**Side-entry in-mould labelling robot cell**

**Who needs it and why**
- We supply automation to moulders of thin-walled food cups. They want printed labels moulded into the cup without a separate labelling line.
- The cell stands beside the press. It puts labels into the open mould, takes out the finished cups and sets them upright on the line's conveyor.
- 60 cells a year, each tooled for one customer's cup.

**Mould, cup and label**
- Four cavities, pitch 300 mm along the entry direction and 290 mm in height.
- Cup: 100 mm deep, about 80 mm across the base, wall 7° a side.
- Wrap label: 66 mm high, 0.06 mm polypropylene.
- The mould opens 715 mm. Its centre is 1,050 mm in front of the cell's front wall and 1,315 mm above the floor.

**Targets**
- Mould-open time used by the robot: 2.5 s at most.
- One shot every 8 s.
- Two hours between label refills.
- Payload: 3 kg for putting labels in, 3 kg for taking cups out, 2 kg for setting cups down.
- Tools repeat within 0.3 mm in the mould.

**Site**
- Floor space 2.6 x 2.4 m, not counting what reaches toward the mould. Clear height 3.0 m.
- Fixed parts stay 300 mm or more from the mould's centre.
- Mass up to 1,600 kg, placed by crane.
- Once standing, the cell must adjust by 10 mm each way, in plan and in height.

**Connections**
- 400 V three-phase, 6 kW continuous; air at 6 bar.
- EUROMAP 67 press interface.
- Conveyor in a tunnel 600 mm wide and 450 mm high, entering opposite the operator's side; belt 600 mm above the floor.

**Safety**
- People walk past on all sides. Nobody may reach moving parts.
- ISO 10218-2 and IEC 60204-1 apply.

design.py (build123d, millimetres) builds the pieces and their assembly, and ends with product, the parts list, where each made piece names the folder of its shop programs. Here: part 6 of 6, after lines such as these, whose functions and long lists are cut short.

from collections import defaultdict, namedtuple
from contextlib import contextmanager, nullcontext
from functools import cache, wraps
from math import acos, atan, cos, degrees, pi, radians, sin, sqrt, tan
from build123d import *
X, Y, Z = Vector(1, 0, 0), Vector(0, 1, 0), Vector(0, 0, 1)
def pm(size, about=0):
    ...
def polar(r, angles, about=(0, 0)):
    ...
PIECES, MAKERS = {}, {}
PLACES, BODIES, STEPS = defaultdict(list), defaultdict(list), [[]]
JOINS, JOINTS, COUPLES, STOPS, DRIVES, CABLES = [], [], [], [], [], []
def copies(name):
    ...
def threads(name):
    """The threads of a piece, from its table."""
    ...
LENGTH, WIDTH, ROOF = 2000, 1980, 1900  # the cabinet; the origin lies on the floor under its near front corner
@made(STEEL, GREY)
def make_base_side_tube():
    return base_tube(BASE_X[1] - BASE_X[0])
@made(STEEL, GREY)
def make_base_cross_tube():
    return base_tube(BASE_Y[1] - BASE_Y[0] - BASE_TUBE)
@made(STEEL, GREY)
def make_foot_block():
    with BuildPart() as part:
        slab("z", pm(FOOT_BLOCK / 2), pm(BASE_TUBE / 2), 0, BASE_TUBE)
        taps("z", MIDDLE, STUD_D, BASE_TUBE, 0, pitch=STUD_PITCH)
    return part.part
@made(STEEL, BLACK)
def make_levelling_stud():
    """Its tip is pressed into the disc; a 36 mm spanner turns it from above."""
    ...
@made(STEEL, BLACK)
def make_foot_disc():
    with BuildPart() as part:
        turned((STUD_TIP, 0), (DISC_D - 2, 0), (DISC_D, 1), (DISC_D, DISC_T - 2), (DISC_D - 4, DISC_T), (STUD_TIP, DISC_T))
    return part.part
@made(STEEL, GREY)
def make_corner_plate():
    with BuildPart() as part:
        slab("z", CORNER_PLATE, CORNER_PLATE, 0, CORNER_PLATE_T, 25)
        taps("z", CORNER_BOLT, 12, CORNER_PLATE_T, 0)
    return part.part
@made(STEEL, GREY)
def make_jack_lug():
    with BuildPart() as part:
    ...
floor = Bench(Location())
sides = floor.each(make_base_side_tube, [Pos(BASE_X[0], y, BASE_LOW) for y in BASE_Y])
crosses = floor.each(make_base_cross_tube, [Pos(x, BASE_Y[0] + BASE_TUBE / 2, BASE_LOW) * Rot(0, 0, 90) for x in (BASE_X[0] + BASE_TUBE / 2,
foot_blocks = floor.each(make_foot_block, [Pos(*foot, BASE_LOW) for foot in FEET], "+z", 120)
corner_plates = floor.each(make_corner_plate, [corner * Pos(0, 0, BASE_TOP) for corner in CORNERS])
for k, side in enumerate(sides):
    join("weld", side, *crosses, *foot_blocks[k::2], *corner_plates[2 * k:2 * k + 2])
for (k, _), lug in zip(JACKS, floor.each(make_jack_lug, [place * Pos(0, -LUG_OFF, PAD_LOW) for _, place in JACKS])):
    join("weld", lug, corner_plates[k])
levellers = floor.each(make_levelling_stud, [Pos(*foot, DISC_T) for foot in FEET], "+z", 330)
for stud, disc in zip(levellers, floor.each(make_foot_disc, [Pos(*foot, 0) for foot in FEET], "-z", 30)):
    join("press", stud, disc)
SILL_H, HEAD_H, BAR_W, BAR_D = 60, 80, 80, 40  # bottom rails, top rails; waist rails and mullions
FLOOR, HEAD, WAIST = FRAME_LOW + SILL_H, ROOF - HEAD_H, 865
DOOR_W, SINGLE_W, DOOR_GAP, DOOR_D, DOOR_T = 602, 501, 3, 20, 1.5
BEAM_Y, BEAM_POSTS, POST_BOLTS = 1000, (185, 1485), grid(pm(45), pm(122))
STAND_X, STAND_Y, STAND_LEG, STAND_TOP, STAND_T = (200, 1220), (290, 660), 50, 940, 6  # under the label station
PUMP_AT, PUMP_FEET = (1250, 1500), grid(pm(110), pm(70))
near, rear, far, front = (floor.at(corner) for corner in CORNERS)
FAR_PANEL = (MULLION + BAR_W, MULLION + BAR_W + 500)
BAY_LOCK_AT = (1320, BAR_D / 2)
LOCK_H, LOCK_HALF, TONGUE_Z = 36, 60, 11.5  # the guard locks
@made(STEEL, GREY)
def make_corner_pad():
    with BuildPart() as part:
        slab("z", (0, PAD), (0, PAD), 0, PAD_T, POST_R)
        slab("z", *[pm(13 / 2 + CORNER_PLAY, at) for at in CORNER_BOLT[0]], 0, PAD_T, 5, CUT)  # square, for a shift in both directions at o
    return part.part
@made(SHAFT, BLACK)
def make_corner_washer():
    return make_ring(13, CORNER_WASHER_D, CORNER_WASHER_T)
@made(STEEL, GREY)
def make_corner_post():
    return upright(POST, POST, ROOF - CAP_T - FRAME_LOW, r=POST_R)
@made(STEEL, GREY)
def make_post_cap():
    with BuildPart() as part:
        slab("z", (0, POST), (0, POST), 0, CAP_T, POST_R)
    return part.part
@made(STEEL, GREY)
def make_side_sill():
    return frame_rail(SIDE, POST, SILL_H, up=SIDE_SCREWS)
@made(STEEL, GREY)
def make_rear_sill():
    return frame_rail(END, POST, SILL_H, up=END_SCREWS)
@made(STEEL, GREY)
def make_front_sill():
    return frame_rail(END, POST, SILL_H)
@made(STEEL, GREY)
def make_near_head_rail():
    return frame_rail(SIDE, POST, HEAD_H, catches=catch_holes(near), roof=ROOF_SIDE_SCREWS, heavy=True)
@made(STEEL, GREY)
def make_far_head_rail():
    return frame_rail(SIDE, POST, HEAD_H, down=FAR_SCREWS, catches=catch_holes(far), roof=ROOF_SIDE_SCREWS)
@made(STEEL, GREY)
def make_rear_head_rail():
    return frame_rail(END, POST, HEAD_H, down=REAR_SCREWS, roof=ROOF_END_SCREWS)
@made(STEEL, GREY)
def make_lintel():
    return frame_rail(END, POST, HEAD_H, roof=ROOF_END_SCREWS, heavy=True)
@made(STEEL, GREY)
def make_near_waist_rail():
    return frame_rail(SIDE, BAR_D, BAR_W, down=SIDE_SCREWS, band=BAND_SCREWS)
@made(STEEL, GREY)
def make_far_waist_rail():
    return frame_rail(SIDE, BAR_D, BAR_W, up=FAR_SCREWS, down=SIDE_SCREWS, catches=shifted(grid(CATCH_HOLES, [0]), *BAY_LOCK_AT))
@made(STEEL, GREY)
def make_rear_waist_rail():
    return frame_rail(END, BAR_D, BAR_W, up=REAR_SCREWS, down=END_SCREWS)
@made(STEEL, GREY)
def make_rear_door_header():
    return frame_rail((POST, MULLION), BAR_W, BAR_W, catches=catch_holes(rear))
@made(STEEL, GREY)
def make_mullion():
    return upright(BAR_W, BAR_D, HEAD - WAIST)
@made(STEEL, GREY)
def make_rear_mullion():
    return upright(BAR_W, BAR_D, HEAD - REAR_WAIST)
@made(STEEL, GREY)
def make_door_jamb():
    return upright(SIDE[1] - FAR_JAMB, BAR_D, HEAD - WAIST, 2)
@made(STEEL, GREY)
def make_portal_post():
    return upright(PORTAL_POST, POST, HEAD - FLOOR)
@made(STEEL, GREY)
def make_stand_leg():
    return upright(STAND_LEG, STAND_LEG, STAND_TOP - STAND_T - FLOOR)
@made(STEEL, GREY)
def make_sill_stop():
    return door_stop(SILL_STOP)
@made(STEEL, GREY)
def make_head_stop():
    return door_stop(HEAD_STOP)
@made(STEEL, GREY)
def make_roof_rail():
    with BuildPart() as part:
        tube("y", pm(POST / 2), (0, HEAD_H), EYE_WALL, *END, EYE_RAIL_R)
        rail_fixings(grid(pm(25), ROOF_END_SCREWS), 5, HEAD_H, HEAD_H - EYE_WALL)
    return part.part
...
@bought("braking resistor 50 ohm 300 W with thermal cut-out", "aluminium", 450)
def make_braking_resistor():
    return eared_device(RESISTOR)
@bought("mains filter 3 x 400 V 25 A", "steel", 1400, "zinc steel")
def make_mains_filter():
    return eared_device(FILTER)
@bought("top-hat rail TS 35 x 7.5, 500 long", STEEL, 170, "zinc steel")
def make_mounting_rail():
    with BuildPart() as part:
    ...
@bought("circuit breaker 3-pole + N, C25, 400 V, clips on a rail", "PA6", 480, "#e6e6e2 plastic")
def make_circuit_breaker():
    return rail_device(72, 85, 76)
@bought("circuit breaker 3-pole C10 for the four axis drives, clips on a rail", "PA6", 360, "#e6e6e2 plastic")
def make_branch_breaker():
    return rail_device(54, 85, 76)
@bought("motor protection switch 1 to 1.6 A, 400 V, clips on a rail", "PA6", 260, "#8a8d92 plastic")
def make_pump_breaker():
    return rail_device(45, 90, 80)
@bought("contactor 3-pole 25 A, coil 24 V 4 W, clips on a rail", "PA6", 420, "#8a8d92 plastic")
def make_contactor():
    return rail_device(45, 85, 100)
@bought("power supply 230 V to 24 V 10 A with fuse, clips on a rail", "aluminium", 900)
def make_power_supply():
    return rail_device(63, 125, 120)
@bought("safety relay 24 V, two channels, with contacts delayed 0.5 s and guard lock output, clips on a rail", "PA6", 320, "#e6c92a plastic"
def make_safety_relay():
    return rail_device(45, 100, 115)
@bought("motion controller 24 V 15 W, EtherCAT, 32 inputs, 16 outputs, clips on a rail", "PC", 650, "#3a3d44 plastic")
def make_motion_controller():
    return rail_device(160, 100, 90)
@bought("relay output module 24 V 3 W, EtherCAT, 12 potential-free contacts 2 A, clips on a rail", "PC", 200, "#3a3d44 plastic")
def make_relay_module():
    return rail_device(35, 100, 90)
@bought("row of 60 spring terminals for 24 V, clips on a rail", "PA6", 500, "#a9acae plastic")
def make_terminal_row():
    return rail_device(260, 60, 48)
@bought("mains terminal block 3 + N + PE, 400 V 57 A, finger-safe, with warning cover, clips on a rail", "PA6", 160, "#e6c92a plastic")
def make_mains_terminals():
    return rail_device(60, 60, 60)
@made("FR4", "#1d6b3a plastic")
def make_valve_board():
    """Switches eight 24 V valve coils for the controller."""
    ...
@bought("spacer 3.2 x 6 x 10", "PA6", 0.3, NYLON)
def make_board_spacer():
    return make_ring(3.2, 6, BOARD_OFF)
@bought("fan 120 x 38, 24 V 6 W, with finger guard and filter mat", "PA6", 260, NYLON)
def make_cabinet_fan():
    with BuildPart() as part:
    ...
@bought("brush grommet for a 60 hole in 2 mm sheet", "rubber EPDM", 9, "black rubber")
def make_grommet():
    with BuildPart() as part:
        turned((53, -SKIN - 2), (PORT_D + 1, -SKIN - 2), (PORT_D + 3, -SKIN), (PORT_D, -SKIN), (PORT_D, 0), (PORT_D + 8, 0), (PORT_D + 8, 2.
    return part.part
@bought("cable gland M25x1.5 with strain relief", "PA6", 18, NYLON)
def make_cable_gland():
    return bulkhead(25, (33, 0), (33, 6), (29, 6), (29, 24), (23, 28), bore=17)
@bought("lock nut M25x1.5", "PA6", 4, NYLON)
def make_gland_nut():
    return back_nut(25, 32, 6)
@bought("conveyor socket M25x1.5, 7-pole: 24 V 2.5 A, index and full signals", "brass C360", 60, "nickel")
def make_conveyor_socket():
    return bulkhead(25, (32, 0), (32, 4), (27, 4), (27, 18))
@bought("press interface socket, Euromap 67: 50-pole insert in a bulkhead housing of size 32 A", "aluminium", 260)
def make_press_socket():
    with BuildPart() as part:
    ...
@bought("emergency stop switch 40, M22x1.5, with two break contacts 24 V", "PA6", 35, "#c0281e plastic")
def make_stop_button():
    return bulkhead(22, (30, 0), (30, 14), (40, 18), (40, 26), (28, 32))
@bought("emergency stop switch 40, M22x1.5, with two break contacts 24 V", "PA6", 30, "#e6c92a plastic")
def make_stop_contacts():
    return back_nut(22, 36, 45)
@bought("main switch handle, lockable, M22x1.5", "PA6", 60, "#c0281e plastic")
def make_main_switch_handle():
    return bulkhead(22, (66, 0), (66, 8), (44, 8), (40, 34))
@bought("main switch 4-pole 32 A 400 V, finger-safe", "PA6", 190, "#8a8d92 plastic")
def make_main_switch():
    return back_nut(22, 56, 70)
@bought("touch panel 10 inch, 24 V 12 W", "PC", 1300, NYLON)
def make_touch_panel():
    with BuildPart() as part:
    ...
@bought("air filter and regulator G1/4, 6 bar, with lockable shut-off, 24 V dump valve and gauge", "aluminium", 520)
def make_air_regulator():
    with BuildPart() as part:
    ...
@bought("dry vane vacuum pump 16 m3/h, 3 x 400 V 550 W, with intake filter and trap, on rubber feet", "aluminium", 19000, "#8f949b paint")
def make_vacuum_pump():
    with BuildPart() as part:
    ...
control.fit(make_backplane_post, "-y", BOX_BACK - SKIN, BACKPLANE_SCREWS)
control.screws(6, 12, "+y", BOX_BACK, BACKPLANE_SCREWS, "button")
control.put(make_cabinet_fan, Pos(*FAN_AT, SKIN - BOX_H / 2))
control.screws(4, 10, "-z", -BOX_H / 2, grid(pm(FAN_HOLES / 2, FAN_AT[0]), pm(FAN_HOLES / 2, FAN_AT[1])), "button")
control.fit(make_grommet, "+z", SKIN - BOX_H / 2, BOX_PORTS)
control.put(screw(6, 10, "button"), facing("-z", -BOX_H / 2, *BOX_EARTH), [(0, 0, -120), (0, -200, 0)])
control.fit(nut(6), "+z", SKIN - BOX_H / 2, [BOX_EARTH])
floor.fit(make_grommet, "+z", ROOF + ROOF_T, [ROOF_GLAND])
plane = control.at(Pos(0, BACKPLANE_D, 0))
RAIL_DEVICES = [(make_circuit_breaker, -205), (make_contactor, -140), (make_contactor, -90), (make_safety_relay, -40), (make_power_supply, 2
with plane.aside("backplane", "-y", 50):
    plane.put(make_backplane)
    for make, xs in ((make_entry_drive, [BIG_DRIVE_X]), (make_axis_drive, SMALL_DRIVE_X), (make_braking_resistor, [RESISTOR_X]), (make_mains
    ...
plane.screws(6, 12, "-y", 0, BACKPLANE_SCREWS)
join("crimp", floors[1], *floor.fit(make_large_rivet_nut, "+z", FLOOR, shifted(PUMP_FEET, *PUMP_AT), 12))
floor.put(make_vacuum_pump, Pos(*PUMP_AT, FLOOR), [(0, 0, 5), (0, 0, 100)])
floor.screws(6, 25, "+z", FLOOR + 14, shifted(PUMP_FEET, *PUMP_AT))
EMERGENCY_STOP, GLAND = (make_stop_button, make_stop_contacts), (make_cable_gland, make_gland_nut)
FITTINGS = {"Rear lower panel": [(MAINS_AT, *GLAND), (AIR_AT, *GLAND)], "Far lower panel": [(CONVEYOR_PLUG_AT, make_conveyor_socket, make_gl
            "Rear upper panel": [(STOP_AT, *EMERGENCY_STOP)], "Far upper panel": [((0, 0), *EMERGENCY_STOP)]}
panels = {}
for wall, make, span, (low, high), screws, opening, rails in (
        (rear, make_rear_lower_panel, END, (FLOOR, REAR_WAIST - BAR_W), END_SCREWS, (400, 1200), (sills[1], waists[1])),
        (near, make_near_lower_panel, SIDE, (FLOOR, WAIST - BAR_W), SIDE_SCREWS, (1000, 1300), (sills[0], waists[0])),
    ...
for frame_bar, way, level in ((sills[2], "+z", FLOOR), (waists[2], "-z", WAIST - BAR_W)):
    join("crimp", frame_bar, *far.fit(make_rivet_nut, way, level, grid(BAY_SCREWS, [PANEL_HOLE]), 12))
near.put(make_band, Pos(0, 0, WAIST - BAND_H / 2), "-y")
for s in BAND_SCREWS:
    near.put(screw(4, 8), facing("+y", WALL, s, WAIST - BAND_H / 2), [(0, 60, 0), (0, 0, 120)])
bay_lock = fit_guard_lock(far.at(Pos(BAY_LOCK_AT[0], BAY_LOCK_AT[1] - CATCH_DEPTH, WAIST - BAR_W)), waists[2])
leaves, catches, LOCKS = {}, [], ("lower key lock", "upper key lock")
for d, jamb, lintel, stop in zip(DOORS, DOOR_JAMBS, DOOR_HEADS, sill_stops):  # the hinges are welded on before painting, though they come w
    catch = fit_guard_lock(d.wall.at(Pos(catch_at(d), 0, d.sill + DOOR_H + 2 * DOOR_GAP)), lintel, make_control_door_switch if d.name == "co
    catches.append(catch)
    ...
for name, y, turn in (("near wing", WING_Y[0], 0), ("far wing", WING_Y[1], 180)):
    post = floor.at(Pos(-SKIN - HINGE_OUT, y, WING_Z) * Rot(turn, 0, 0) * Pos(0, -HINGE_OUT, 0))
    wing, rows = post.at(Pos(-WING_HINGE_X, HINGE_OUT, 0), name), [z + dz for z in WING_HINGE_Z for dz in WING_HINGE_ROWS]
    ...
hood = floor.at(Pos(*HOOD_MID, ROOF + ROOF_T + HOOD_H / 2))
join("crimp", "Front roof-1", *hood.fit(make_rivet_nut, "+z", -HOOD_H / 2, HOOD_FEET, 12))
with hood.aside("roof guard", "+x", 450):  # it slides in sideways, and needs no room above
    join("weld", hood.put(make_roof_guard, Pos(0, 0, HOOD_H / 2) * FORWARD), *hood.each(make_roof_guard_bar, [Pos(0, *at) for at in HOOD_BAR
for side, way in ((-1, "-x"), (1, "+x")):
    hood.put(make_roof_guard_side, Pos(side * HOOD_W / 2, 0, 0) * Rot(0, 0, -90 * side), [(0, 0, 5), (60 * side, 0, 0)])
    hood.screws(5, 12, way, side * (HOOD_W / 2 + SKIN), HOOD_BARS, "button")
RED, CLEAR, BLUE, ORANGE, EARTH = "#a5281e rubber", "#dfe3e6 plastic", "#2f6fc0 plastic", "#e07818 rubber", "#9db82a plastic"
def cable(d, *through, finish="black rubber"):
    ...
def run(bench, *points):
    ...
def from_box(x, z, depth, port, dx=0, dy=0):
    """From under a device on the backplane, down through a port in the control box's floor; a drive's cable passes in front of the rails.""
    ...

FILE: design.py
def axis_lead(k, port, dx, dy):
    return from_box(SMALL_DRIVE_X[k], DRIVE_Z - SMALL_DRIVE[1] / 2 + 14, 150, port, dx, dy)


def through_wall(tier, y):
    """From the valve panel through the lower window in the label station's wall."""
    return run(tier, (STATION_HALF + 200, 270, -135), (STATION_HALF + 60, y, -130, "-x"), (STATION_HALF - 30, y, -130, "-x"))


TERMINALS_Z = DIN_Z[1] - 30
supplies, desk = panels["Rear lower panel"], panels["Rear upper panel"]
isolator = leaves["control door"].at(Pos(MAIN_SWITCH_AT[0], DOOR_T, MAIN_SWITCH_AT[1]))

# Supply, in the control box
cable(15, run(supplies, (MAINS_AT[0], -60, MAINS_AT[1], "+y"), (MAINS_AT[0], 60, MAINS_AT[1], "+y")), run(floor, (1780, 1300, 750), (1650, 1640, 750)),
      run(control, *[(BOX_PORTS[0][0] - 14, BOX_PORTS[0][1], dz - BOX_H / 2, "+z") for dz in (-40, 60)], (MAINS_X + 10, BACKPLANE_D - 30, TERMINALS_Z, "+z")))
# The main switch's two leads and the door's earth lead each have a loop beside the hinge, which lets the door open fully
cable(10, run(plane, (MAINS_X, -25, DIN_Z[1] + 30, "+z"), (-235, -75, -85, "-y"), (-255, -125, -140, "-z"), (-255, -190, -220, "-y")),
      run(leaves["control door"], (-240, 60, -140, "+z"), (-200, 60, 60)), isolator.via(0, 40, -28, "+z"))
cable(10, isolator.via(0, 40, 28, "+z"), run(leaves["control door"], (-180, 60, 330, "-x"), (-262, 60, 240, "-z"), (-262, 60, 60, "-z")),
      run(plane, (-265, -190, -5, "+y"), (-255, -135, 60, "+z"), (-230, -85, 115, "+y"), (-205, -35, DIN_Z[0] + 42.5, "-z")))
cable(8, run(plane, (-205, -35, DIN_Z[0] - 42.5, "-z"), (0, -40, -85), (250, -40, -40), (FILTER_X, -45, DRIVE_Z - 96, "+z")))
cable(8, run(plane, (FILTER_X, -70, DRIVE_Z - 96, "-z"), (40, -70, 118), (-90, -45, DIN_Z[0] + 42.5, "-z")))
cable(8, run(plane, (-90, -45, DIN_Z[0] - 42.5, "-z"), (-115, -45, DIN_Z[0] - 72), (-140, -45, DIN_Z[0] - 42.5, "+z")))
cable(8, run(plane, (-140, -45, DIN_Z[0] + 42.5, "+z"), (BIG_DRIVE_X, -90, DRIVE_Z - 111, "+z")))
cable(6, run(plane, (FILTER_X, -25, DRIVE_Z - 96, "-z"), (120, -60, 110), (20, -60, DIN_Z[0] + 62.5, "-z")))
for x, z in ((BRANCH_X, 42.5), (PUMP_BREAKER_X, 45)):
    cable(6, run(plane, (-150, -60, DIN_Z[0] + 42.5, "+z"), (-150, -135, 70), (-150, -135, -60), (x, -35, DIN_Z[1] + z, "-z")))
for x in SMALL_DRIVE_X:
    cable(5, run(plane, (BRANCH_X, -35, DIN_Z[1] - 42.5, "-z"), (BRANCH_X + 20, -145, -200), (x, -145, 60), (x, -110, DRIVE_Z - 71, "+z")))
FRONTS = [(150, -90, DIN_Z[0] + 15)] + [(x, -SMALL_DRIVE[2], DRIVE_Z) for x in SMALL_DRIVE_X[::-1]] + [(BIG_DRIVE_X, -BIG_DRIVE[2], DRIVE_Z)]
for one, other in zip(FRONTS, FRONTS[1:]):  # the field bus and the torque enable go from drive to drive
    cable(5, run(plane, (one[0] - 10, *one[1:], "-y"), ((one[0] + other[0]) / 2, other[1] - 35, (one[2] + other[2]) / 2), (other[0] + 10, *other[1:], "+y")), finish=BLUE)
for x, z in ((-90, 42.5), (-140, 42.5), (110, 50)):
    cable(4, run(plane, (-40, -20, DIN_Z[0] + 50, "+z"), ((x - 40) / 2, -20, DIN_Z[0] + 85), (x, -20, DIN_Z[0] + z, "-z")), finish=BLUE)
cable(5, run(plane, (BIG_DRIVE_X, -100, DRIVE_Z + 111, "+z"), (0, -60, 420), (RESISTOR_X + 12, -14, DRIVE_Z + 101, "-z")))
for x, z, to in ((20, -62.5, -30), (-45, -50, -60), (150, -50, 110)):
    cable(5, run(plane, (x, -45, DIN_Z[0] + z, "-z"), (to, -20, DIN_Z[1] + 30, "-z")), finish=BLUE)
cable(6, run(plane, (30, -25, TERMINALS_Z, "-z"), (BOARD_AT[0], -BOARD_OFF - 8, BOARD_AT[1] + BOARD[1] / 2, "-z")), finish=BLUE)
cable(5, run(plane, (-70, -25, TERMINALS_Z, "-z"), (BOARD_AT[0] - BOARD[0] / 2, -BOARD_OFF - 7, BOARD_AT[1], "+x")), finish=BLUE)  # the valve board's 24 V
cable(5, run(plane, (210, -58, DIN_Z[0] - 50, "-z"), (RELAYS_X, -58, DIN_Z[1] + 50, "-z")), finish=BLUE)  # the relay module's field bus
cable(8, run(plane, (RELAYS_X, -12, DIN_Z[1] - 50, "-z"), (PUMP_BREAKER_X, -12, DIN_Z[1] - 92, "-x"), (135, -12, TERMINALS_Z, "+z")), finish=BLUE)  # its contacts and 24 V
box_stud = control.via(*BOX_EARTH, 10 - BOX_H / 2, "-z")
cable(5, run(plane, (MAINS_X - 20, -12, TERMINALS_Z, "-z"), (EARTH_AT[0], -6, EARTH_AT[1] + 4, "-z")), finish=EARTH)
cable(5, plane.via(EARTH_AT[0], -8, EARTH_AT[1], "-y"), box_stud, finish=EARTH)
cable(5, leaves["control door"].via(DOOR_EARTH[0], DOOR_T + 8, DOOR_EARTH[1], "+y"), run(control, (-225, 80, -330, "+z"), (-160, 95, -275, "+x")), box_stud, finish=EARTH)
cable(4, run(plane, (-100, -25, TERMINALS_Z, "-z")), control.via(FAN_AT[0] + 60, FAN_AT[1], 22 - BOX_H / 2, "-x"), finish=BLUE)

# In the cabinet: entry motor, home switch, pump, valve islands, operator's station, press interface, air
cable(13, from_box(BIG_DRIVE_X, DRIVE_Z - 111, 190, 0, 14, 0), floor.via(1850, 1480, 800), head.via(SERVO_3KW.flange / 2 + 7, 0, GEARBOX_115.length + SERVO_3KW.length + 7, "-x"), finish=ORANGE)
cable(4, from_box(-60, TERMINALS_Z, 25, 1, 0, 20), floor.via(1360, 1400, 840), beam.via(HOME_SWITCH_X, BEAM_W / 2 + 38, 30, "-y"))
cable(9, from_box(PUMP_BREAKER_X, DIN_Z[1] - 45, 25, 1, 0, -18), floor.via(PUMP_AT[0] + 65, PUMP_AT[1], FLOOR + 215, "-z"))
cable(4, from_box(-40, TERMINALS_Z, 25, 0, -12, 16), floor.via(1720, 1380, 770), floor.via(1880, 700, 640), run(supplies, (AIR_AT[0] + 5, 50, AIR_AT[1] + 5, "-y"), (AIR_AT[0] + 5, -45, AIR_AT[1] + 5, "-y"), (AIR_SCREWS[0][0] - 12, -45, AIR_SCREWS[0][1] + 12, "+x")))
cable(14, from_box(-20, TERMINALS_Z, 25, 0, 0, 16), floor.via(1680, 1380, 735), supplies.via(PRESS_PLUG_AT[0], 14, PRESS_PLUG_AT[1], "-y"))  # 50 cores
cable(6, from_box(80, TERMINALS_Z, 25, 2, 0, -18), floor.via(1050, 1830, 660), panels["Far lower panel"].via(CONVEYOR_PLUG_AT[0], 14, CONVEYOR_PLUG_AT[1], "-y"))
cable(7, from_box(0, TERMINALS_Z, 25, 0, 0, -18), floor.via(1880, 1500, 830), desk.via(SCREEN_AT[0], 30, SCREEN_AT[1] - SCREEN_CUT[1] / 2 + 1, "+z"))
cable(5, desk.via(SCREEN_AT[0] + SCREEN_CUT[0] / 2 - 1, 30, SCREEN_AT[1], "+x"), desk.via(STOP_AT[0] - 18, 30, STOP_AT[1], "+x"))
cable(5, from_box(-80, TERMINALS_Z, 25, 2, 0, 20), floor.via(1100, 1860, 900), panels["Far upper panel"].via(0, 30, -18, "+z"))

for k, z in enumerate(TIERS):
    island = valves.at(Pos(0, -5, z - STAND_TOP + 90))
    cable(7, from_box(BOARD_AT[0] + 20 * k, BOARD_AT[1] - BOARD[1] / 2, 18, 1, 36 * k - 18, 0), floor.via(1430 + 20 * k, 1390, 740), floor.via(1330, 1100 + 20 * k, 640), floor.via(1320, 400, 760), floor.via(1305 - 9 * k, 335, 900, "+z"), floor.via(1300 - 9 * k, 335, 970), island.via(112 - 9 * k, -9, -70, "+z"), island.via(80, -9, -30, "-x"))
    tier, transfer, pick, drawer = tiers[k], *[tiers[k].at(TILT, f"{LEVELS[k]} {body}") for body in ("transfer", "pick", "magazine")]
    cable(6, island.via(-50, -58, -60, "-y"), through_wall(tier, 358), tier.via(TRANSFER_X + 48, BAR_Y[0], -185, "-x"), finish=BLUE)
    cable(6, island.via(-50, -58, -40, "-y"), through_wall(tier, 530), tier.via(TRANSFER_X + 48, BAR_Y[1], -172, "-x"), finish=BLUE)
    cable(4, island.via(-80, -9, -30, "-x"), through_wall(tier, 345), tier.via(TRANSFER_X + 48, BAR_Y[0], -172, "-x"))
    for n, port in enumerate((PICK_TOP - 71, PICK_TOP - 29)):
        cable(4, island.via(-30, -58, -60 + 20 * n, "-y"), through_wall(tier, 505 + 8 * n), run(transfer, (120, 490, -120), (0, STACK_Y + PICK_HALF[1], port, "-y")), finish=BLUE)
    forks = [pick.via(0, STACK_Y + 62 + 9 * n, PICK_TOP - 12) for n in range(3)]  # the cups' vacuum, and the air that closes and opens the jaws
    for n, fork in enumerate(forks):
        cable(6, island.via(20 * n - 10, -58, -60, "-y"), through_wall(tier, 468 + 10 * n), pick.via(120, STACK_Y + 88 + 9 * n, PICK_TOP - 4), fork, finish=CLEAR)
    for x in STACK_X:
        along = (x * 0.6, STACK_Y + 56, PICK_TOP - 24)
        cable(4, forks[0], run(pick, along, (x, STACK_Y + 36, PICK_TOP - 24), (x, STACK_Y + 20, PICK_TOP - 10, "+z")), finish=CLEAR)
        cable(4, forks[0], run(pick, along, (x * 1.13, STACK_Y + 34, PICK_TOP - 30), (x * 1.13, STACK_Y - 14, PICK_TOP - 30), (x, STACK_Y - 20, PICK_TOP - 10, "+z")), finish=CLEAR)
        for fork, dx in zip(forks[1:], pm(8)):
            cable(4, fork, run(pick, (x * 0.6, STACK_Y + 66, PICK_TOP - 30), (x + dx, STACK_Y + 45, PICK_TOP - 35, "-y"), (x + dx, STACK_Y + WRAP_HALF[1], PICK_TOP - 35, "-y")), finish=BLUE)
    tee = drawer.via(STATION_HALF - 30, TIER_Y[0] - 50, FANNING_JET[1])  # its loop of slack lets the drawer out
    cable(4, island.via(-10, -58, -40, "-y"), floor.via(980, 150, z - 150), tee, finish=CLEAR)
    for x in STACK_X:
        cable(4, tee, drawer.via(x + FANNING_JET[0] + 16, TIER_Y[0] - 42, FANNING_JET[1]), drawer.via(x + FANNING_JET[0], TIER_Y[0] - FENCE_T - 10, FANNING_JET[1], "+y"), finish=CLEAR)
cable(8, run(valves, (50, -9, TIERS[0] - STAND_TOP + 100, "+z"), (70, -16, TIERS[0] - STAND_TOP + 200), (70, -9, TIERS[1] - STAND_TOP + 20, "+z")), finish=BLUE)
cable(10, run(supplies, (AIR_SCREWS[0][0] - 12, -28, AIR_SCREWS[0][1], "-x"), (AIR_AT[0], -50, AIR_AT[1], "+y"), (AIR_AT[0], 50, AIR_AT[1], "+y")), run(floor, (1420, 380, 700), (1320, 330, 900, "+z")), valves.via(135, -14, TIERS[0] - STAND_TOP - 10, "+z"), valves.via(80, -14, TIERS[0] - STAND_TOP + 35, "-x"), finish=BLUE)
for one, other in ((0, 1), (1, 2), (2, 3)):
    cable(4, catches[one].via(0, 46, -8, "+y"), catches[other].via(0, 46, -8, "-y"))
cable(4, catches[3].via(10, 46, -8, "+y"), desk.via(STOP_AT[0], 30, STOP_AT[1] + 18, "-z"))
cable(4, catches[4].via(-LOCK_HALF, 38, -8, "-x"), run(far, (FAR_PANEL[1] + 120, 56, HEAD - 10, "-x"), (FAR_PANEL[1] + 30, 50, HEAD - 80, "-z"), (FAR_PANEL[1] + 30, 50, BOX_Z + 160, "-z")),
      panels["Far upper panel"].via(0, 30, 18, "-z"))
cable(4, bay_lock.via(-LOCK_HALF, 38, -8, "-x"), run(far, (BAY_LOCK_AT[0] - 130, BAR_D + 20, WAIST - BAR_W - 12, "-x"), (BAY_LOCK_AT[0] - 190, BAR_D + 20, WAIST + 60, "+z")),
      panels["Far upper panel"].via(18, 30, 0, "-x"))
cable(4, catches[5].via(0, 46, -8, "+y"), run(control, (270, 70, 380), (270, 150, -60)), plane.via(140, -20, DIN_Z[1] + 30, "-z"))

# To the carriage: the main chain's links are drawn as its two compartments, one for the motors' cables and the earth lead, the other for air, vacuum and 24 V
for k, dy in enumerate(pm(14)):
    y = BEAM_Y + CHAIN_Y + dy
    cable(22, axis_lead(0, 1, 0, 0) if k == 0 else [floor.via(PUMP_AT[0] - 120, PUMP_AT[1], FLOOR + 225, "+z")],
          run(floor, (700, 1200, 720), (400, y + 60, 780), (TRAY_X[0] - 90, y, 950, "+z"), (TRAY_X[0] - 10, y, BEAM_TOP + TRAY_Z + CHAIN_RISE, "+x"), (MAIN_ANCHOR_X + 60, y, BEAM_TOP + TRAY_Z + CHAIN_RISE, "+x")),
          run(carriage, (CHAIN_END_X + 300, CHAIN_Y + dy, CHAIN_Z, "-x"), (CHAIN_END_X - 20, CHAIN_Y + dy, CHAIN_Z, "-x")))
for d, lead in ((8, axis_lead(1, 1, -16, 14)), (7, from_box(60, TERMINALS_Z, 25, 1, 16, 14))):
    cable(d, lead, floor.via(700, 1200, 720))
shelf_stud = carriage.via(*SHELF_EARTH, DECK_LOW + 5, "-z")
cable(4, from_box(EARTH_AT[0], EARTH_AT[1] - 4, 8, 1, -14, -14), floor.via(700, 1200, 720), finish=EARTH)
cable(4, run(carriage, (CHAIN_END_X - 20, CHAIN_Y + 14, CHAIN_Z, "-x"), (128, -185, -100), (215, -200, -150)), shelf_stud, finish=EARTH)
cable(3, run(carriage, (HV_DRIVER[1], -128, DECK_LOW + 30, "+x")), shelf_stud, finish=EARTH)
for name, d in slide_drives.items():
    seat = carriage.at(Pos(MOTOR_PLATE_X + MOTOR_PLATE_T, SLIDE_MOTOR_Y, d["z"]) * ALONG_X)
    cable(7, run(carriage, (CHAIN_END_X - 20, CHAIN_Y + 14, CHAIN_Z, "-x"), (150, -135, -62), (215, -97, -58, "+y"), (222, 97, -58, "+y"), (200, 205, d["z"] / 2)),
          seat.via(SERVO_400W.flange / 2 + 7, 0, SERVO_400W.length + 7, "-x"), finish=ORANGE)
cable(5, run(carriage, (CHAIN_END_X - 20, CHAIN_Y - 14, CHAIN_Z, "-x"), (120, -200, -110), (262, -190, -160), (HV_DRIVER[1], -140, DECK_LOW + 22, "-x")))
cable(4, run(carriage, (HV_DRIVER[0] + 15, -140, DECK_LOW + 45, "+z"), (HV_DRIVER[0], -140, DECK_LOW + 62), (CASCADE[1] - 15, -140, DECK_LOW + 45, "-z")))
cable(5, run(carriage, (CASCADE[0], -140, DECK_LOW + 25, "-x"), (36, -140, DECK_LOW + 70), (0, -140, DECK_LOW + 80, "-z")), finish=RED)

# The two hoses arch from the carriage to the arms
for fixed, moving, crown in ((near_socket, arm_sockets["insertion"], label.via(-12, 22, 272, "-x")), (far_socket, arm_sockets["take-out"], take_out.via(-110, 110, -276, (-0.9, -0.4, 0)))):
    cable(26, fixed.via(0, 0, 8, "+z"), fixed.via(0, 0, 44, "+z"), crown, moving.via(0, 0, 44, "-z"), moving.via(0, 0, 8, "-z"))

# On the arms: the charging leads and the vacuum tubes
LEAD_Y, PLUG_Y, PLUG_Z, LEAD_D, BUNDLE_R = -22, -TOOL_T - FLANGE_T - LEAD_Z, FLANGE / 2 + 21, 4, 3
# Ties hold the leads together: x, z and the angle by which they rise there on their way out
TRUNK_TIES = [(-184, -50, 80), (-200, 15, 70), (-240, 52, 0), (-282, 30, -45), (-325, -3, -25), (-385, -14, 0), (-440, -8, 10)]
UPPER_TIES, LOWER_TIES = [(-482, 20, 55), (-504, 80, 88), (-508, 190, 85)], [(-530, -38, -25)]
UPPER_END_TIES, LOWER_END_TIES = [(TOOL_X + 110, 232, -10), (TOOL_X - 5, 226, 0), (TOOL_X - 100, 232, 0)], [(TOOL_X + 40, -70, 0), (TOOL_X - 95, -62, 0)]


def tie_place(x, z, rise):
    return Plane((x, LEAD_Y, z), x_dir=Y, z_dir=(-cos(radians(rise)), 0, sin(radians(rise)))).location


def cable_tie(at, d, r):
    """A black tie pulled round the leads; it is drawn as a cord"""
    ring = label.at(tie_place(*at))
    cable(d, [ring.via(r * cos(a), r * sin(a), 0, (-sin(a), cos(a), 0)) for a in map(radians, range(10, 351, 85))], finish="black plastic")


for at in TRUNK_TIES + UPPER_TIES + LOWER_TIES:
    cable_tie(at, 2, BUNDLE_R + LEAD_D / 2 + 1)
for at in UPPER_END_TIES + LOWER_END_TIES:
    cable_tie(at, 1.2, LEAD_D)
for k, (x, z) in enumerate(CAVITIES):
    branch, end = (UPPER_TIES, UPPER_END_TIES) if z > 0 else (LOWER_TIES, LOWER_END_TIES)
    bundled = [label.at(tie_place(*at)).via(*polar(BUNDLE_R, [(315, 45, 135, 225)[k]])[0], 0, "+z") for at in TRUNK_TIES + branch]
    alone = [label.via(TOOL_X + 165, LEAD_Y - 14, 240 if z > 0 else -50)] + [label.at(tie_place(*at)).via(0, 0, 0, "+z") for at in end]
    cable(LEAD_D, carriage.via(HV_BOX[0] + 20 + 15 * k, -140, DECK_LOW + 80, "+z"), label.via(-150, -50, -132), bundled + alone * (x < 0),
          label.via(TOOL_X + x + 14, PLUG_Y, z + PLUG_Z, "-x"), finish=RED)
    cable(3, run(label, (TOOL_X + x, PLUG_Y, z + FLANGE / 2 - 12, "-z"), (TOOL_X + x, PLUG_Y, z + PIN_AT[1] + 10, "-z"),
                 (TOOL_X + x, PLUG_Y - 10, z + PIN_AT[1], "-y"), (TOOL_X + x, -TOOL_T - FLANGE_T - PIN_FOOT, z + PIN_AT[1], "-y")), finish=RED)
    for arm, side, d, ahead, up in ((label, LABEL_SIDE, 8, 12, 1), (take_out, TAKE_OUT_SIDE, 6, 12, -1)):  # over the arm's top edge, and on behind it
        mx, mz = side.manifold
        lane, behind = (20 + 10 * (x > 0)) * (1 if z > 0 else -1), ARM_T + 12
        start = run(arm, (mx - 43, -BRACKET_T - 9, mz + 9 * (1 if z > 0 else -1), "-x"))
        way = run(arm, (-215, -22, mz * 0.9), (-300 - 9 * k, -10, up * 72), (-335 - 9 * k, behind, up * 66), (-410, behind, lane), (-490, behind, lane), (TOOL_X + x + 50, 50, z * 0.8), (TOOL_X + x, ahead, z, "-y"))
        cable(d, start, way, finish=CLEAR)
vx, vz = LABEL_SIDE.valve
mx, mz = LABEL_SIDE.manifold
for dz in pm(9):
    cable(8, run(label, (mx + 43, -BRACKET_T - 9, mz + dz, "+x"), (-28 + dz / 2, -34, 30), (-70, -34, -32 - dz / 2), (vx - 20 + dz, -28, vz + 29, "-z")), finish=CLEAR)
(vx, vz), (mx, mz) = TAKE_OUT_SIDE.valve, TAKE_OUT_SIDE.manifold
cable(8, run(take_out, (mx + 43, -BRACKET_T - 9, mz + 9, "+x"), (-15, -27, 5), (vx + 54, -27, vz, "-x")), finish=CLEAR)
for arm, side, fixed, up in ((label, LABEL_SIDE, near_socket, 1), (take_out, TAKE_OUT_SIDE, far_socket, -1)):
    feed = run(carriage, (CHAIN_END_X - 20, CHAIN_Y - 14, CHAIN_Z, "-x"), *[(150, -135, -70), (215, -97, -45, "+y"), (190, -40, -30)] * (up < 0))
    cable(8, feed, fixed.via(0, 0, -50, "+z"), fixed.via(0, 0, 8, "+z"))
    cable(3, carriage.via(*SHELF_EARTH, DECK_LOW + 5, "+z"), run(carriage, (250, -205, -140), (135, -190, -85), *[(150, -135, -55), (205, -97, -70, "+y"), (180, -40, -45)] * (up < 0)),
          fixed.via(0, 6, -50, "+z"), fixed.via(0, 6, 8, "+z"), finish=EARTH)
    root = side.socket[0] + 20
    under = -up * (ROOT_HALF + 8 if arm is label else ARM_HALF + 14)
    for d, dz, finish in ((5, -5, "black rubber"), (8, 4, CLEAR)):  # the valve's lead and its vacuum
        cable(d, arm_sockets[arm.body].via(dz, 0, 8, "-z"), arm_sockets[arm.body].via(dz, 0, -50, "-z"),
              run(arm, (root + dz, ARM_T + 10, under), (root + dz, -22, under), (side.valve[0] - 54, -27, side.valve[1] + dz, "+x")), finish=finish)
    cable(3, arm_sockets[arm.body].via(0, 6, 8, "-z"), arm_sockets[arm.body].via(0, 6, -50, "-z"),
          run(arm, (root - 12, ARM_T + 10, under), (root - 12, -20, under), (ARM_EARTH[0] - 22, -20, under / 2), (ARM_EARTH[0] - 4, -BRACKET_T - 3, ARM_EARTH[1], "+x")), finish=EARTH)
cable(4, run(take_out, (TAKE_OUT_SIDE.valve[0] - 54, -20, -15, "-x"), (-240, -16, -12), (-480, -8, -20), (-530, -16, -20), (-930, -16, -20), (ARM_TIP - 18, -4, -10, "+y")))

# To the stacker: up the far wall, through the roof, and along both chains
GLAND_X, GLAND_Y = ROOF_GLAND
RISER = [(1150, 1800, 800), (GLAND_X + 40, GLAND_Y + 30, 1200)]
cable(8, axis_lead(2, 2, -18, 0), run(floor, *RISER, (GLAND_X + 10, GLAND_Y, ROOF - 40, "+z"), (GLAND_X + 10, GLAND_Y, ROOF + 40, "+z")),
      top.via(SERVO_400W.flange / 2 + 7, 0, GEARBOX_85.length + SERVO_400W.length + 7, "-x"), finish=ORANGE)
ROOF_RUN_Z, ROOF_TOP_Z = ROOF_CHAIN_LOW + CHAIN_H / 2, ROOF_LUG_TOP + CHAIN_H / 2
UPPER_ISLAND = valves.at(Pos(0, -5, TIERS[1] - STAND_TOP + 100))
STACKER_VALVE = valves.at(Pos(0, 20, STACKER_VALVE_Z))
STEM_FORK = gripper.via(125, GRIPPER_Y + 35, 70)
for k, dx in enumerate((-11, -2, 5, 12)):  # the lift's motor cable, two air tubes for the flip, and the gripper's vacuum
    x, gland_y = ROOF_CHAIN_X + dx, GLAND_Y + dx
    port = UPPER_ISLAND.via(20 * k - 80, -9, 0, "+z") if k < 3 else STACKER_VALVE.via(-20, 0, 29, "+z")
    lead = axis_lead(3, 2, 18, 0) + run(floor, *RISER) if k == 0 else [port] + run(floor, (1085 + dx, port[1].Y, 1740, "+z"), (1075 + dx, 420, 1790, "+y"), (1075 + dx, 1600, 1790, "+y"))
    riser = run(floor, (GLAND_X - 10, gland_y, ROOF - 40, "+z"), (GLAND_X - 10, gland_y, ROOF + 30, "+z"), (CHAIN_TRAY_X + dx, GLAND_Y - 30, ROOF + 50))
    bend = run(trolley, (x, ROOF_CHAIN_Y + 330, ROOF_RUN_Z, "-y"), (x, ROOF_CHAIN_Y, ROOF_RUN_Z, "-y"), (x, ROOF_CHAIN_Y - ROOF_CHAIN_R, ROOF_RUN_Z + ROOF_CHAIN_R, "+z"), (x, ROOF_CHAIN_Y, ROOF_TOP_Z, "+y"), (x, 12, ROOF_TOP_Z, "+y"),
               (120, 70, ROOF_TOP_Z + 10))
    if k == 0:
        end = run(trolley, (34, 120, 2010, "-z"), (34, 120, 1780, "-z"), (200, 60, 1680)) + [winch.via(SERVO_750W.flange / 2 + 7, 0, GEARBOX_80.length + SERVO_750W.length + 7, "-x")]
    else:
        u, v = dx - 5, -26 + 7 * (k - 1)
        end = run(trolley, (34, -180, 2040), (u, -170, 1950)) + run(lift, (u, LIFT_CHAIN_Y - LIFT_CHAIN_R, LIFT_ANCHOR_Z - ANCHOR_L / 2, "+z"), (u, LIFT_CHAIN_Y - LIFT_CHAIN_R, LIFT_CHAIN_Z, "+z"), (u, LIFT_CHAIN_Y, LIFT_CHAIN_Z + LIFT_CHAIN_R, "+y"),
                                                                   (u, LIFT_CHAIN_Y + LIFT_CHAIN_R, LIFT_CHAIN_Z, "-z"), (u, LIFT_CHAIN_Y + LIFT_CHAIN_R, 2145, "-z"), (-30, -38, 2115), (-26, v, 2050), (-25, v, 1400, "-z"))
        end += run(wrist, (-20, -30, 190), (10, -34, 160)) + ([wrist.via(CHEEK_SPAN[1] + ACTUATOR_PORTS[k - 1], 0, ACTUATOR_D / 2 + 30, "-z")] if k < 3 else [STEM_FORK])
    cable(6 if k else 8, lead, riser, bend, end, finish=BLUE if k else ORANGE)
for x, z in CAVITIES:
    over = [(0, GRIPPER_Y + 14, 150)] if x < 0 else []
    cable(4, STEM_FORK, run(gripper, *over, (x * 0.8, GRIPPER_Y + 16, z * 0.5 + 40), (x * 0.9, GRIPPER_Y + 45, z * 0.9), (x, GRIPPER_Y + 21, z, "-y")), finish=BLUE)
# The stacker's vacuum valve: a hose from the pump, under the beam and up through the stand; coil and switch plug into the upper island
cable(10, run(floor, (PUMP_AT[0] - 120, PUMP_AT[1], FLOOR + 225, "+z"), (1110, 1200, 700), (1080, 600, 760), (1080, 480, STAND_TOP, "+z")), STACKER_VALVE.via(-20, 0, -29, "+z"), finish=CLEAR)
cable(4, run(STACKER_VALVE, (25, -34, 1, "-z"), (25, -34, -55, "-z"), (25, -17, -72, "+y"), (25, 0, -55, "+z"), (25, 0, -29, "+z")))

# ================================================================ at work
TOOLS = [{"on": "Label plate-1", "at": label.point(TOOL_X, -TOOL_T, 0), "payload_kg": 3}, {"on": "Take out plate-1", "at": take_out.point(TOOL_X, -TAKE_T, 0), "payload_kg": 3},
         {"on": gripper_plate, "at": gripper.point(0, GRIPPER_Y, 0), "payload_kg": 2}]
HOME, HAND_OVER = HOME_X - CROSS_X - TOOL_X, TOOL_Z - FLIP_Z
OVER_BELT, SET_DOWN = 230, -380
LABEL_ON = STACK_Y + TRANSFER_STROKE + sum(LABEL_AT) / 2 + FLANGE_T + TOOL_T - LABEL_Y


def feeders(**moves):
    return {f"{level} {joint}": value for level in LEVELS for joint, value in moves.items()}


SHOW = [
    {"move": {**OPEN, **feeders(pick=PICK_STROKE), **dict.fromkeys(LOCKS, 90)}, "seconds": 0.4},  # labels into the cavities, cups off the cores
    {"move": {**CLOSED, **feeders(pick=0)}, "seconds": 0.4},
    {"move": {"entry": HOME, "lift": HAND_OVER, "traverse": 60, **feeders(transfer=TRANSFER_STROKE)}, "seconds": 1.1},  # out of the mould
    {"move": {"insertion": LABEL_ON, "take-out": 0, "traverse": -7}, "seconds": 0.4},  # the cups are handed over
    {"move": feeders(pick=PICK_STROKE), "seconds": 0.2},  # new labels on the mandrels
    {"move": {**dict.fromkeys(WRAP_JAWS, 90), "traverse": 80}, "seconds": 0.3},  # and wrapped round them
    {"move": {**dict.fromkeys(WRAP_JAWS, 0), "traverse": OVER_BELT}, "seconds": 0.3},
    {"move": feeders(pick=0), "seconds": 0.2},
    {"move": {"insertion": IRON_AT, **feeders(transfer=0)}, "seconds": 0.5},
    {"move": {**CLOSED, "flip": 90, "lift": -100}, "seconds": 0.5},
    {"move": {"entry": 0, "lift": SET_DOWN}, "seconds": 1.1},  # into the mould, while the cups are stacked
    {"move": {"insertion": 0, "take-out": 0, "lift": -200}, "seconds": 0.4},
    {"move": {"lift": 0, "flip": 0, "traverse": 0}, "seconds": 0.8},
]

mandrel_root = label.at(Pos(TOOL_X + CAVITIES[0][0], -TOOL_T - FLANGE_T, CAVITIES[0][1]) * OUTWARD)
SPEC = {"grams": 1420000, "volts": 400, "watts": 6000,
        "flows": [{"of": "air", "bar": 0.8, "in": mandrel_root.point(0, 3 - mandrel_d(SUCTION_AT[0]) / 2, SUCTION_AT[0]), "out": mandrel_root.point(0, 0, -32), "bore": 0.8 * SUCTION_D}]}

# ================================================================ the product
if __name__ == "__main__":
    assembly = Compound(children=[
        *copies("Base side tube"),  # Base side tube
        *copies("Base cross tube"),  # Base cross tube
        *copies("Foot block"),  # Foot block
        *copies("Corner plate"),  # Corner plate
        *copies("Jack lug"),  # Jack lug
        *copies("Levelling stud"),  # Levelling stud
        *copies("Foot disc"),  # Foot disc
        *copies("Corner pad"),  # Corner pad
        *copies("Corner post"),  # Corner post
        *copies("Post cap"),  # Post cap
        *copies("Side sill"),  # Side sill
        *copies("Rear sill"),  # Rear sill
        *copies("Front sill"),  # Front sill
        *copies("Near head rail"),  # Near head rail
        *copies("Rear head rail"),  # Rear head rail
        *copies("Far head rail"),  # Far head rail
        *copies("Lintel"),  # Lintel
        *copies("Near waist rail"),  # Near waist rail
        *copies("Rear waist rail"),  # Rear waist rail
        *copies("Far waist rail"),  # Far waist rail
        *copies("Floor bearer"),  # Floor bearer
        *copies("Beam bearer"),  # Beam bearer
        *copies("Post sole"),  # Post sole
        *copies("Front floor"),  # Front floor
        *copies("Rear floor"),  # Rear floor
        *copies("Stand leg"),  # Stand leg
        *copies("Stand top"),  # Stand top
        *copies("Roof rail"),  # Roof rail
        *copies("Traverse bearer"),  # Traverse bearer
        *copies("Traverse sole"),  # Traverse sole
        *copies("Portal post"),  # Portal post
        *copies("Near front wall"),  # Near front wall
        *copies("Far front wall"),  # Far front wall
        *copies("Mullion"),  # Mullion
        *copies("Rear mullion"),  # Rear mullion
        *copies("Door jamb"),  # Door jamb
        *copies("Rear door header"),  # Rear door header
        *copies("Sill stop"),  # Sill stop
        *copies("Head stop"),  # Head stop
        *copies("Lifting eye"),  # Lifting eye
        *copies("Control box"),  # Control box
        *copies("Control box floor"),  # Control box floor
        *copies("Control box lid"),  # Control box lid
        *copies("Corner washer"),  # Corner washer
        *copies("Cap screw M12x40"),  # Cap screw M12x40
        *copies("Set screw M12x60"),  # Set screw M12x60
        *copies("Nut M12"),  # Nut M12
        *copies("Post plate"),  # Post plate
        *copies("Beam post"),  # Beam post
        *copies("Post gusset"),  # Post gusset
        *copies("Cap screw M10x35"),  # Cap screw M10x35
        *copies("Beam"),  # Beam
        *copies("Rail strip"),  # Rail strip
        *copies("Beam pad"),  # Beam pad
        *copies("Nose block"),  # Nose block
        *copies("Tail plate"),  # Tail plate
        *copies("Drive plate"),  # Drive plate
        *copies("Tail buffer post"),  # Tail buffer post
        *copies("Cap screw M10x30"),  # Cap screw M10x30
        *copies("Entry rail"),  # Entry rail
        *copies("Cap screw M6x20"),  # Cap screw M6x20
        *copies("Fork back"),  # Fork back
        *copies("Fork cheek"),  # Fork cheek
        *copies("Entry idler axle"),  # Entry idler axle
        *copies("Entry idler"),  # Entry idler
        *copies("Bearing 6204 inner ring"),  # Bearing 6204 inner ring
        *copies("Bearing 6204 outer ring"),  # Bearing 6204 outer ring
        *copies("Entry idler sleeve"),  # Entry idler sleeve
        *copies("Axle collar"),  # Axle collar
        *copies("Cap screw M10x20"),  # Cap screw M10x20
        *copies("Nose plate"),  # Nose plate
        *copies("Cap screw M8x25"),  # Cap screw M8x25
        *copies("Beam cap"),  # Beam cap
        *copies("Button screw M5x10"),  # Button screw M5x10
        *copies("Entry gearbox case"),  # Entry gearbox case
        *copies("Entry gearbox output"),  # Entry gearbox output
        *copies("Entry gearbox input"),  # Entry gearbox input
        *copies("Cap screw M8x20"),  # Cap screw M8x20
        *copies("Entry motor stator"),  # Entry motor stator
        *copies("Entry motor encoder"),  # Entry motor encoder
        *copies("Entry motor rotor"),  # Entry motor rotor
        *copies("Entry pulley"),  # Entry pulley

        *copies("Large end washer"),  # Large end washer
        *copies("Entry belt clamp"),  # Entry belt clamp
        *copies("Entry belt"),  # Entry belt
        *copies("Tray arm"),  # Tray arm
        *copies("Cap screw M6x12"),  # Cap screw M6x12
        *copies("Main chain tray"),  # Main chain tray
        *copies("Button screw M5x12"),  # Button screw M5x12
        *copies("Nut M5"),  # Nut M5
        *copies("Switch plate"),  # Switch plate
        *copies("Cap screw M5x10"),  # Cap screw M5x10
        *copies("Proximity switch"),  # Proximity switch
        *copies("Thin nut M12x1"),  # Thin nut M12x1
        *copies("Entry block"),  # Entry block
        *copies("Buffer post"),  # Buffer post
        *copies("Cap screw M6x45"),  # Cap screw M6x45
        *copies("Buffer"),  # Buffer
        *copies("Tail absorber"),  # Tail absorber
        *copies("Tail absorber nut"),  # Tail absorber nut
        *copies("Belt saddle"),  # Belt saddle
        *copies("Carriage deck"),  # Carriage deck
        *copies("Cap screw M6x18"),  # Cap screw M6x18
        *copies("Cap screw M5x55"),  # Cap screw M5x55
        *copies("Buffer striker"),  # Buffer striker
        *copies("Cap screw M6x25"),  # Cap screw M6x25
        *copies("Dowel 6x20"),  # Dowel 6x20
        *copies("Diamond pin"),  # Diamond pin
        *copies("Carriage cheek"),  # Carriage cheek
        *copies("Chain lug"),  # Chain lug
        *copies("Hose holder"),  # Hose holder
        *copies("Cap screw M5x20"),  # Cap screw M5x20
        *copies("Generator shelf"),  # Generator shelf
        *copies("Cap screw M5x16"),  # Cap screw M5x16
        *copies("Dowel 5x20"),  # Dowel 5x20
        *copies("Small diamond pin"),  # Small diamond pin
        *copies("Main chain fixed end"),  # Main chain fixed end
        *copies("Main chain moving end"),  # Main chain moving end
        *copies("Button screw M4x12"),  # Button screw M4x12
        *copies("Nut M4"),  # Nut M4
        *copies("Cap screw M5x6"),  # Cap screw M5x6
        *copies("Cheek rod"),  # Cheek rod
        *copies("Charge distributor"),  # Charge distributor
        *copies("Cap screw M4x14"),  # Cap screw M4x14
        *copies("Charge cascade"),  # Charge cascade
        *copies("Charge driver"),  # Charge driver
        *copies("Cross plate"),  # Cross plate
        *copies("Cross rail"),  # Cross rail
        *copies("Cap screw M4x20"),  # Cap screw M4x20
        *copies("Motor spacer"),  # Motor spacer
        *copies("Bearing 6002 inner ring"),  # Bearing 6002 inner ring
        *copies("Bearing 6002 outer ring"),  # Bearing 6002 outer ring
        *copies("Slide shaft"),  # Slide shaft
        *copies("Stage wheel"),  # Stage wheel
        *copies("Dowel 4x28"),  # Dowel 4x28
        *copies("Slide pulley"),  # Slide pulley
        *copies("Dowel 4x24"),  # Dowel 4x24
        *copies("Slide idler stub"),  # Slide idler stub
        *copies("Washer M8"),  # Washer M8
        *copies("Nut M8"),  # Nut M8
        *copies("Slide idler"),  # Slide idler
        *copies("Bearing 688 inner ring"),  # Bearing 688 inner ring
        *copies("Bearing 688 outer ring"),  # Bearing 688 outer ring
        *copies("Slide idler sleeve"),  # Slide idler sleeve
        *copies("Slide idler washer"),  # Slide idler washer
        *copies("Button screw M4x10"),  # Button screw M4x10
        *copies("Stage belt"),  # Stage belt
        *copies("Slide motor plate"),  # Slide motor plate
        *copies("Small motor stator"),  # Small motor stator
        *copies("Small motor encoder"),  # Small motor encoder
        *copies("Small motor rotor"),  # Small motor rotor
        *copies("Stage pinion"),  # Stage pinion
        *copies("Set screw M4x6"),  # Set screw M4x6
        *copies("Cap screw M5x30"),  # Cap screw M5x30
        *copies("Washer M5"),  # Washer M5
        *copies("Cross block"),  # Cross block
        *copies("Slide plate"),  # Slide plate
        *copies("Dowel 5x16"),  # Dowel 5x16
        *copies("Slide bumper"),  # Slide bumper
        *copies("Slide gusset"),  # Slide gusset
        *copies("Button screw M5x20"),  # Button screw M5x20
        *copies("Cap screw M4x12"),  # Cap screw M4x12
        *copies("Slide belt jaw"),  # Slide belt jaw
        *copies("Slide belt"),  # Slide belt
        *copies("Slide belt clamp"),  # Slide belt clamp
        *copies("Cap screw M4x10"),  # Cap screw M4x10
        *copies("Label bracket"),  # Label bracket
        *copies("Label arm"),  # Label arm
        *copies("Cap screw M5x25"),  # Cap screw M5x25
        *copies("Cap screw M6x16"),  # Cap screw M6x16
        *copies("Label plate"),  # Label plate
        *copies("Vacuum switch"),  # Vacuum switch
        *copies("Vacuum manifold"),  # Vacuum manifold
        *copies("Take out bracket"),  # Take out bracket
        *copies("Take out arm"),  # Take out arm
        *copies("Take out plate"),  # Take out plate
        *copies("Mandrel"),  # Mandrel
        *copies("Charging pin"),  # Charging pin
        *copies("Charging pin cap"),  # Charging pin cap
        *copies("Set screw M4x16"),  # Set screw M4x16
        *copies("Set screw M4x12"),  # Set screw M4x12
        *copies("Mandrel ring 89"),  # Mandrel ring 89
        *copies("Mandrel ring 80"),  # Mandrel ring 80
        *copies("Mandrel ring 72"),  # Mandrel ring 72
        *copies("Mandrel flange"),  # Mandrel flange
        *copies("Cap screw M5x18"),  # Cap screw M5x18
        *copies("Vacuum fitting"),  # Vacuum fitting
        *copies("Charging plug"),  # Charging plug
        *copies("Cup bridge"),  # Cup bridge
        *copies("Spring stem"),  # Spring stem
        *copies("Suction cup"),  # Suction cup
        *copies("Hose fitting"),  # Hose fitting
        *copies("Tip sensor"),  # Tip sensor
        *copies("Cross cover"),  # Cross cover
        *copies("Cross stop"),  # Cross stop
        *copies("Station wall"),  # Station wall
        *copies("Transfer bar"),  # Transfer bar
        *copies("Transfer cylinder"),  # Transfer cylinder
        *copies("Transfer shuttle"),  # Transfer shuttle
        *copies("Pick mount"),  # Pick mount
        *copies("Pick cylinder"),  # Pick cylinder
        *copies("Pick piston"),  # Pick piston
        *copies("Cap screw M5x40"),  # Cap screw M5x40
        *copies("Pick bar"),  # Pick bar
        *copies("Wrap gripper"),  # Wrap gripper
        *copies("Wrap finger"),  # Wrap finger
        *copies("Left wrap jaw"),  # Left wrap jaw
        *copies("Cap screw M3x10"),  # Cap screw M3x10
        *copies("Right wrap jaw"),  # Right wrap jaw
        *copies("Cap screw M3x40"),  # Cap screw M3x40
        *copies("Barb fitting"),  # Barb fitting
        *copies("Label cup"),  # Label cup
        *copies("Button screw M5x16"),  # Button screw M5x16
        *copies("Magazine deck"),  # Magazine deck
        *copies("Label guide"),  # Label guide
        *copies("Button screw M6x20"),  # Button screw M6x20
        *copies("Magazine fence"),  # Magazine fence
        *copies("Fanning jet"),  # Fanning jet
        *copies("Runner track"),  # Runner track
        *copies("Runner slider"),  # Runner slider
        *copies("Label stack"),  # Label stack
        *copies("Label weight"),  # Label weight
        *copies("Collar bar"),  # Collar bar
        *copies("Wrap collar"),  # Wrap collar
        *copies("Valve panel"),  # Valve panel
        *copies("Valve island"),  # Valve island
        *copies("Rivet nut"),  # Rivet nut
        *copies("Front roof"),  # Front roof
        *copies("Rear roof"),  # Rear roof
        *copies("Traverse beam"),  # Traverse beam
        *copies("Cap screw M8x16"),  # Cap screw M8x16
        *copies("Traverse rail"),  # Traverse rail
        *copies("Traverse block"),  # Traverse block
        *copies("Traverse housing"),  # Traverse housing
        *copies("Housing end"),  # Housing end
        *copies("Traverse pad"),  # Traverse pad
        *copies("Traverse gearbox case"),  # Traverse gearbox case
        *copies("Traverse gearbox output"),  # Traverse gearbox output
        *copies("Traverse gearbox input"),  # Traverse gearbox input
        *copies("Traverse pulley"),  # Traverse pulley
        *copies("End washer"),  # End washer
        *copies("Cap screw M6x40"),  # Cap screw M6x40
        *copies("Traverse idler stub"),  # Traverse idler stub
        *copies("Washer M10"),  # Washer M10
        *copies("Nut M10"),  # Nut M10
        *copies("Stop ring"),  # Stop ring
        *copies("Traverse idler"),  # Traverse idler
        *copies("Bearing 6001 inner ring"),  # Bearing 6001 inner ring
        *copies("Bearing 6001 outer ring"),  # Bearing 6001 outer ring
        *copies("Traverse idler sleeve"),  # Traverse idler sleeve
        *copies("Traverse idler washer"),  # Traverse idler washer
        *copies("Button screw M6x12"),  # Button screw M6x12
        *copies("Lift column"),  # Lift column
        *copies("Column plug"),  # Column plug
        *copies("Lift rail"),  # Lift rail
        *copies("Lift block"),  # Lift block
        *copies("Column cap"),  # Column cap
        *copies("Button screw M6x16"),  # Button screw M6x16
        *copies("Stop pad"),  # Stop pad
        *copies("Lift saddle"),  # Lift saddle
        *copies("Lift plate"),  # Lift plate
        *copies("Trolley plate"),  # Trolley plate
        *copies("Cap screw M5x12"),  # Cap screw M5x12
        *copies("Traverse belt"),  # Traverse belt
        *copies("Traverse belt clamp"),  # Traverse belt clamp
        *copies("Traverse belt post"),  # Traverse belt post
        *copies("Cap screw M4x25"),  # Cap screw M4x25
        *copies("Lift gearbox case"),  # Lift gearbox case
        *copies("Lift gearbox output"),  # Lift gearbox output
        *copies("Lift gearbox input"),  # Lift gearbox input
        *copies("Lift motor stator"),  # Lift motor stator
        *copies("Lift motor encoder"),  # Lift motor encoder
        *copies("Lift motor rotor"),  # Lift motor rotor
        *copies("Lift arm"),  # Lift arm
        *copies("Lift rack"),  # Lift rack
        *copies("Button screw M5x45"),  # Button screw M5x45
        *copies("Back roller stub"),  # Back roller stub
        *copies("Lift chain"),  # Lift chain
        *copies("Lift chain lug"),  # Lift chain lug
        *copies("Button screw M4x8"),  # Button screw M4x8
        *copies("Cap screw M6x50"),  # Cap screw M6x50
        *copies("Lift chain guide"),  # Lift chain guide
        *copies("Chain anchor"),  # Chain anchor
        *copies("Lift pinion"),  # Lift pinion
        *copies("Column guard"),  # Column guard
        *copies("Button screw M5x8"),  # Button screw M5x8
        *copies("Flip shaft"),  # Flip shaft

        *copies("Flip hub"),  # Flip hub
        *copies("Flip cheek"),  # Flip cheek
        *copies("Bearing 6003 inner ring"),  # Bearing 6003 inner ring
        *copies("Bearing 6003 outer ring"),  # Bearing 6003 outer ring
        *copies("Damper block"),  # Damper block
        *copies("Flip actuator"),  # Flip actuator
        *copies("Flip vane"),  # Flip vane
        *copies("Hardened dowel"),  # Hardened dowel
        *copies("Cap screw M6x80"),  # Cap screw M6x80
        *copies("Nut M6"),  # Nut M6
        *copies("Holding valve"),  # Holding valve
        *copies("Shock absorber"),  # Shock absorber
        *copies("Thin nut M10x1"),  # Thin nut M10x1
        *copies("Gripper plate"),  # Gripper plate
        *copies("Gripper stem"),  # Gripper stem
        *copies("Roof chain tray"),  # Roof chain tray
        *copies("Traverse chain lug"),  # Traverse chain lug
        *copies("Traverse chain"),  # Traverse chain
        *copies("Backplane post"),  # Backplane post
        *copies("Cabinet fan"),  # Cabinet fan
        *copies("Grommet"),  # Grommet
        *copies("Button screw M6x10"),  # Button screw M6x10
        *copies("Backplane"),  # Backplane
        *copies("Entry drive"),  # Entry drive
        *copies("Axis drive"),  # Axis drive
        *copies("Braking resistor"),  # Braking resistor
        *copies("Mains filter"),  # Mains filter
        *copies("Cap screw M4x8"),  # Cap screw M4x8
        *copies("Mounting rail"),  # Mounting rail
        *copies("Circuit breaker"),  # Circuit breaker
        *copies("Contactor"),  # Contactor
        *copies("Safety relay"),  # Safety relay
        *copies("Power supply"),  # Power supply
        *copies("Motion controller"),  # Motion controller
        *copies("Mains terminals"),  # Mains terminals
        *copies("Branch breaker"),  # Branch breaker
        *copies("Terminal row"),  # Terminal row
        *copies("Pump breaker"),  # Pump breaker
        *copies("Relay module"),  # Relay module
        *copies("Board spacer"),  # Board spacer
        *copies("Valve board"),  # Valve board
        *copies("Cap screw M3x16"),  # Cap screw M3x16
        *copies("Large rivet nut"),  # Large rivet nut
        *copies("Vacuum pump"),  # Vacuum pump
        *copies("Rear lower panel"),  # Rear lower panel
        *copies("Cable gland"),  # Cable gland
        *copies("Gland nut"),  # Gland nut
        *copies("Air regulator"),  # Air regulator
        *copies("Press socket"),  # Press socket
        *copies("Panel shim"),  # Panel shim
        *copies("Near lower panel"),  # Near lower panel
        *copies("Far lower panel"),  # Far lower panel
        *copies("Conveyor socket"),  # Conveyor socket
        *copies("Far upper panel"),  # Far upper panel
        *copies("Stop button"),  # Stop button
        *copies("Stop contacts"),  # Stop contacts
        *copies("Rear upper panel"),  # Rear upper panel
        *copies("Touch panel"),  # Touch panel
        *copies("Band"),  # Band
        *copies("Small rivet nut"),  # Small rivet nut
        *copies("Door switch"),  # Door switch
        *copies("Control door switch"),  # Control door switch
        *copies("Cap screw M4x45"),  # Cap screw M4x45
        *copies("Wide door"),  # Wide door
        *copies("Door stiffener"),  # Door stiffener
        *copies("Door hinge frame leaf"),  # Door hinge frame leaf
        *copies("Door hinge door leaf"),  # Door hinge door leaf
        *copies("Wide pane"),  # Wide pane
        *copies("Wide pane tape"),  # Wide pane tape
        *copies("Door target"),  # Door target
        *copies("Door handle"),  # Door handle
        *copies("Cap screw M6x14"),  # Cap screw M6x14
        *copies("Single door"),  # Single door
        *copies("Narrow pane"),  # Narrow pane
        *copies("Narrow pane tape"),  # Narrow pane tape
        *copies("Control door"),  # Control door
        *copies("Main switch handle"),  # Main switch handle
        *copies("Main switch"),  # Main switch
        *copies("Key lock"),  # Key lock
        *copies("Key lock spindle"),  # Key lock spindle
        *copies("Key lock nut"),  # Key lock nut
        *copies("Key lock cam"),  # Key lock cam
        *copies("Guard wing"),  # Guard wing
        *copies("Wing rib"),  # Wing rib
        *copies("Wing hinge wall leaf"),  # Wing hinge wall leaf
        *copies("Wing hinge wing leaf"),  # Wing hinge wing leaf
        *copies("Roof guard"),  # Roof guard
        *copies("Roof guard bar"),  # Roof guard bar
        *copies("Roof guard side"),  # Roof guard side
    ])

    product = {
        "name": "Side-entry in-mould labelling robot cell",
        "yearly": 60,
        "pieces": {name: entry | ({"threads": threads(name)} if threads(name) else {}) for name, entry in PIECES.items() if name in PLACES},
        "bodies": {"frame": [], **{body: names for body, names in BODIES.items() if body != "frame"}},
        "joins": JOINS,
        "joints": JOINTS,
        "stops": STOPS,
        "couples": COUPLES,
        "drives": DRIVES,
        "cables": CABLES,
        "order": STEPS[0],
        "tools": TOOLS,
        "show": SHOW,
        "spec": SPEC,
    }
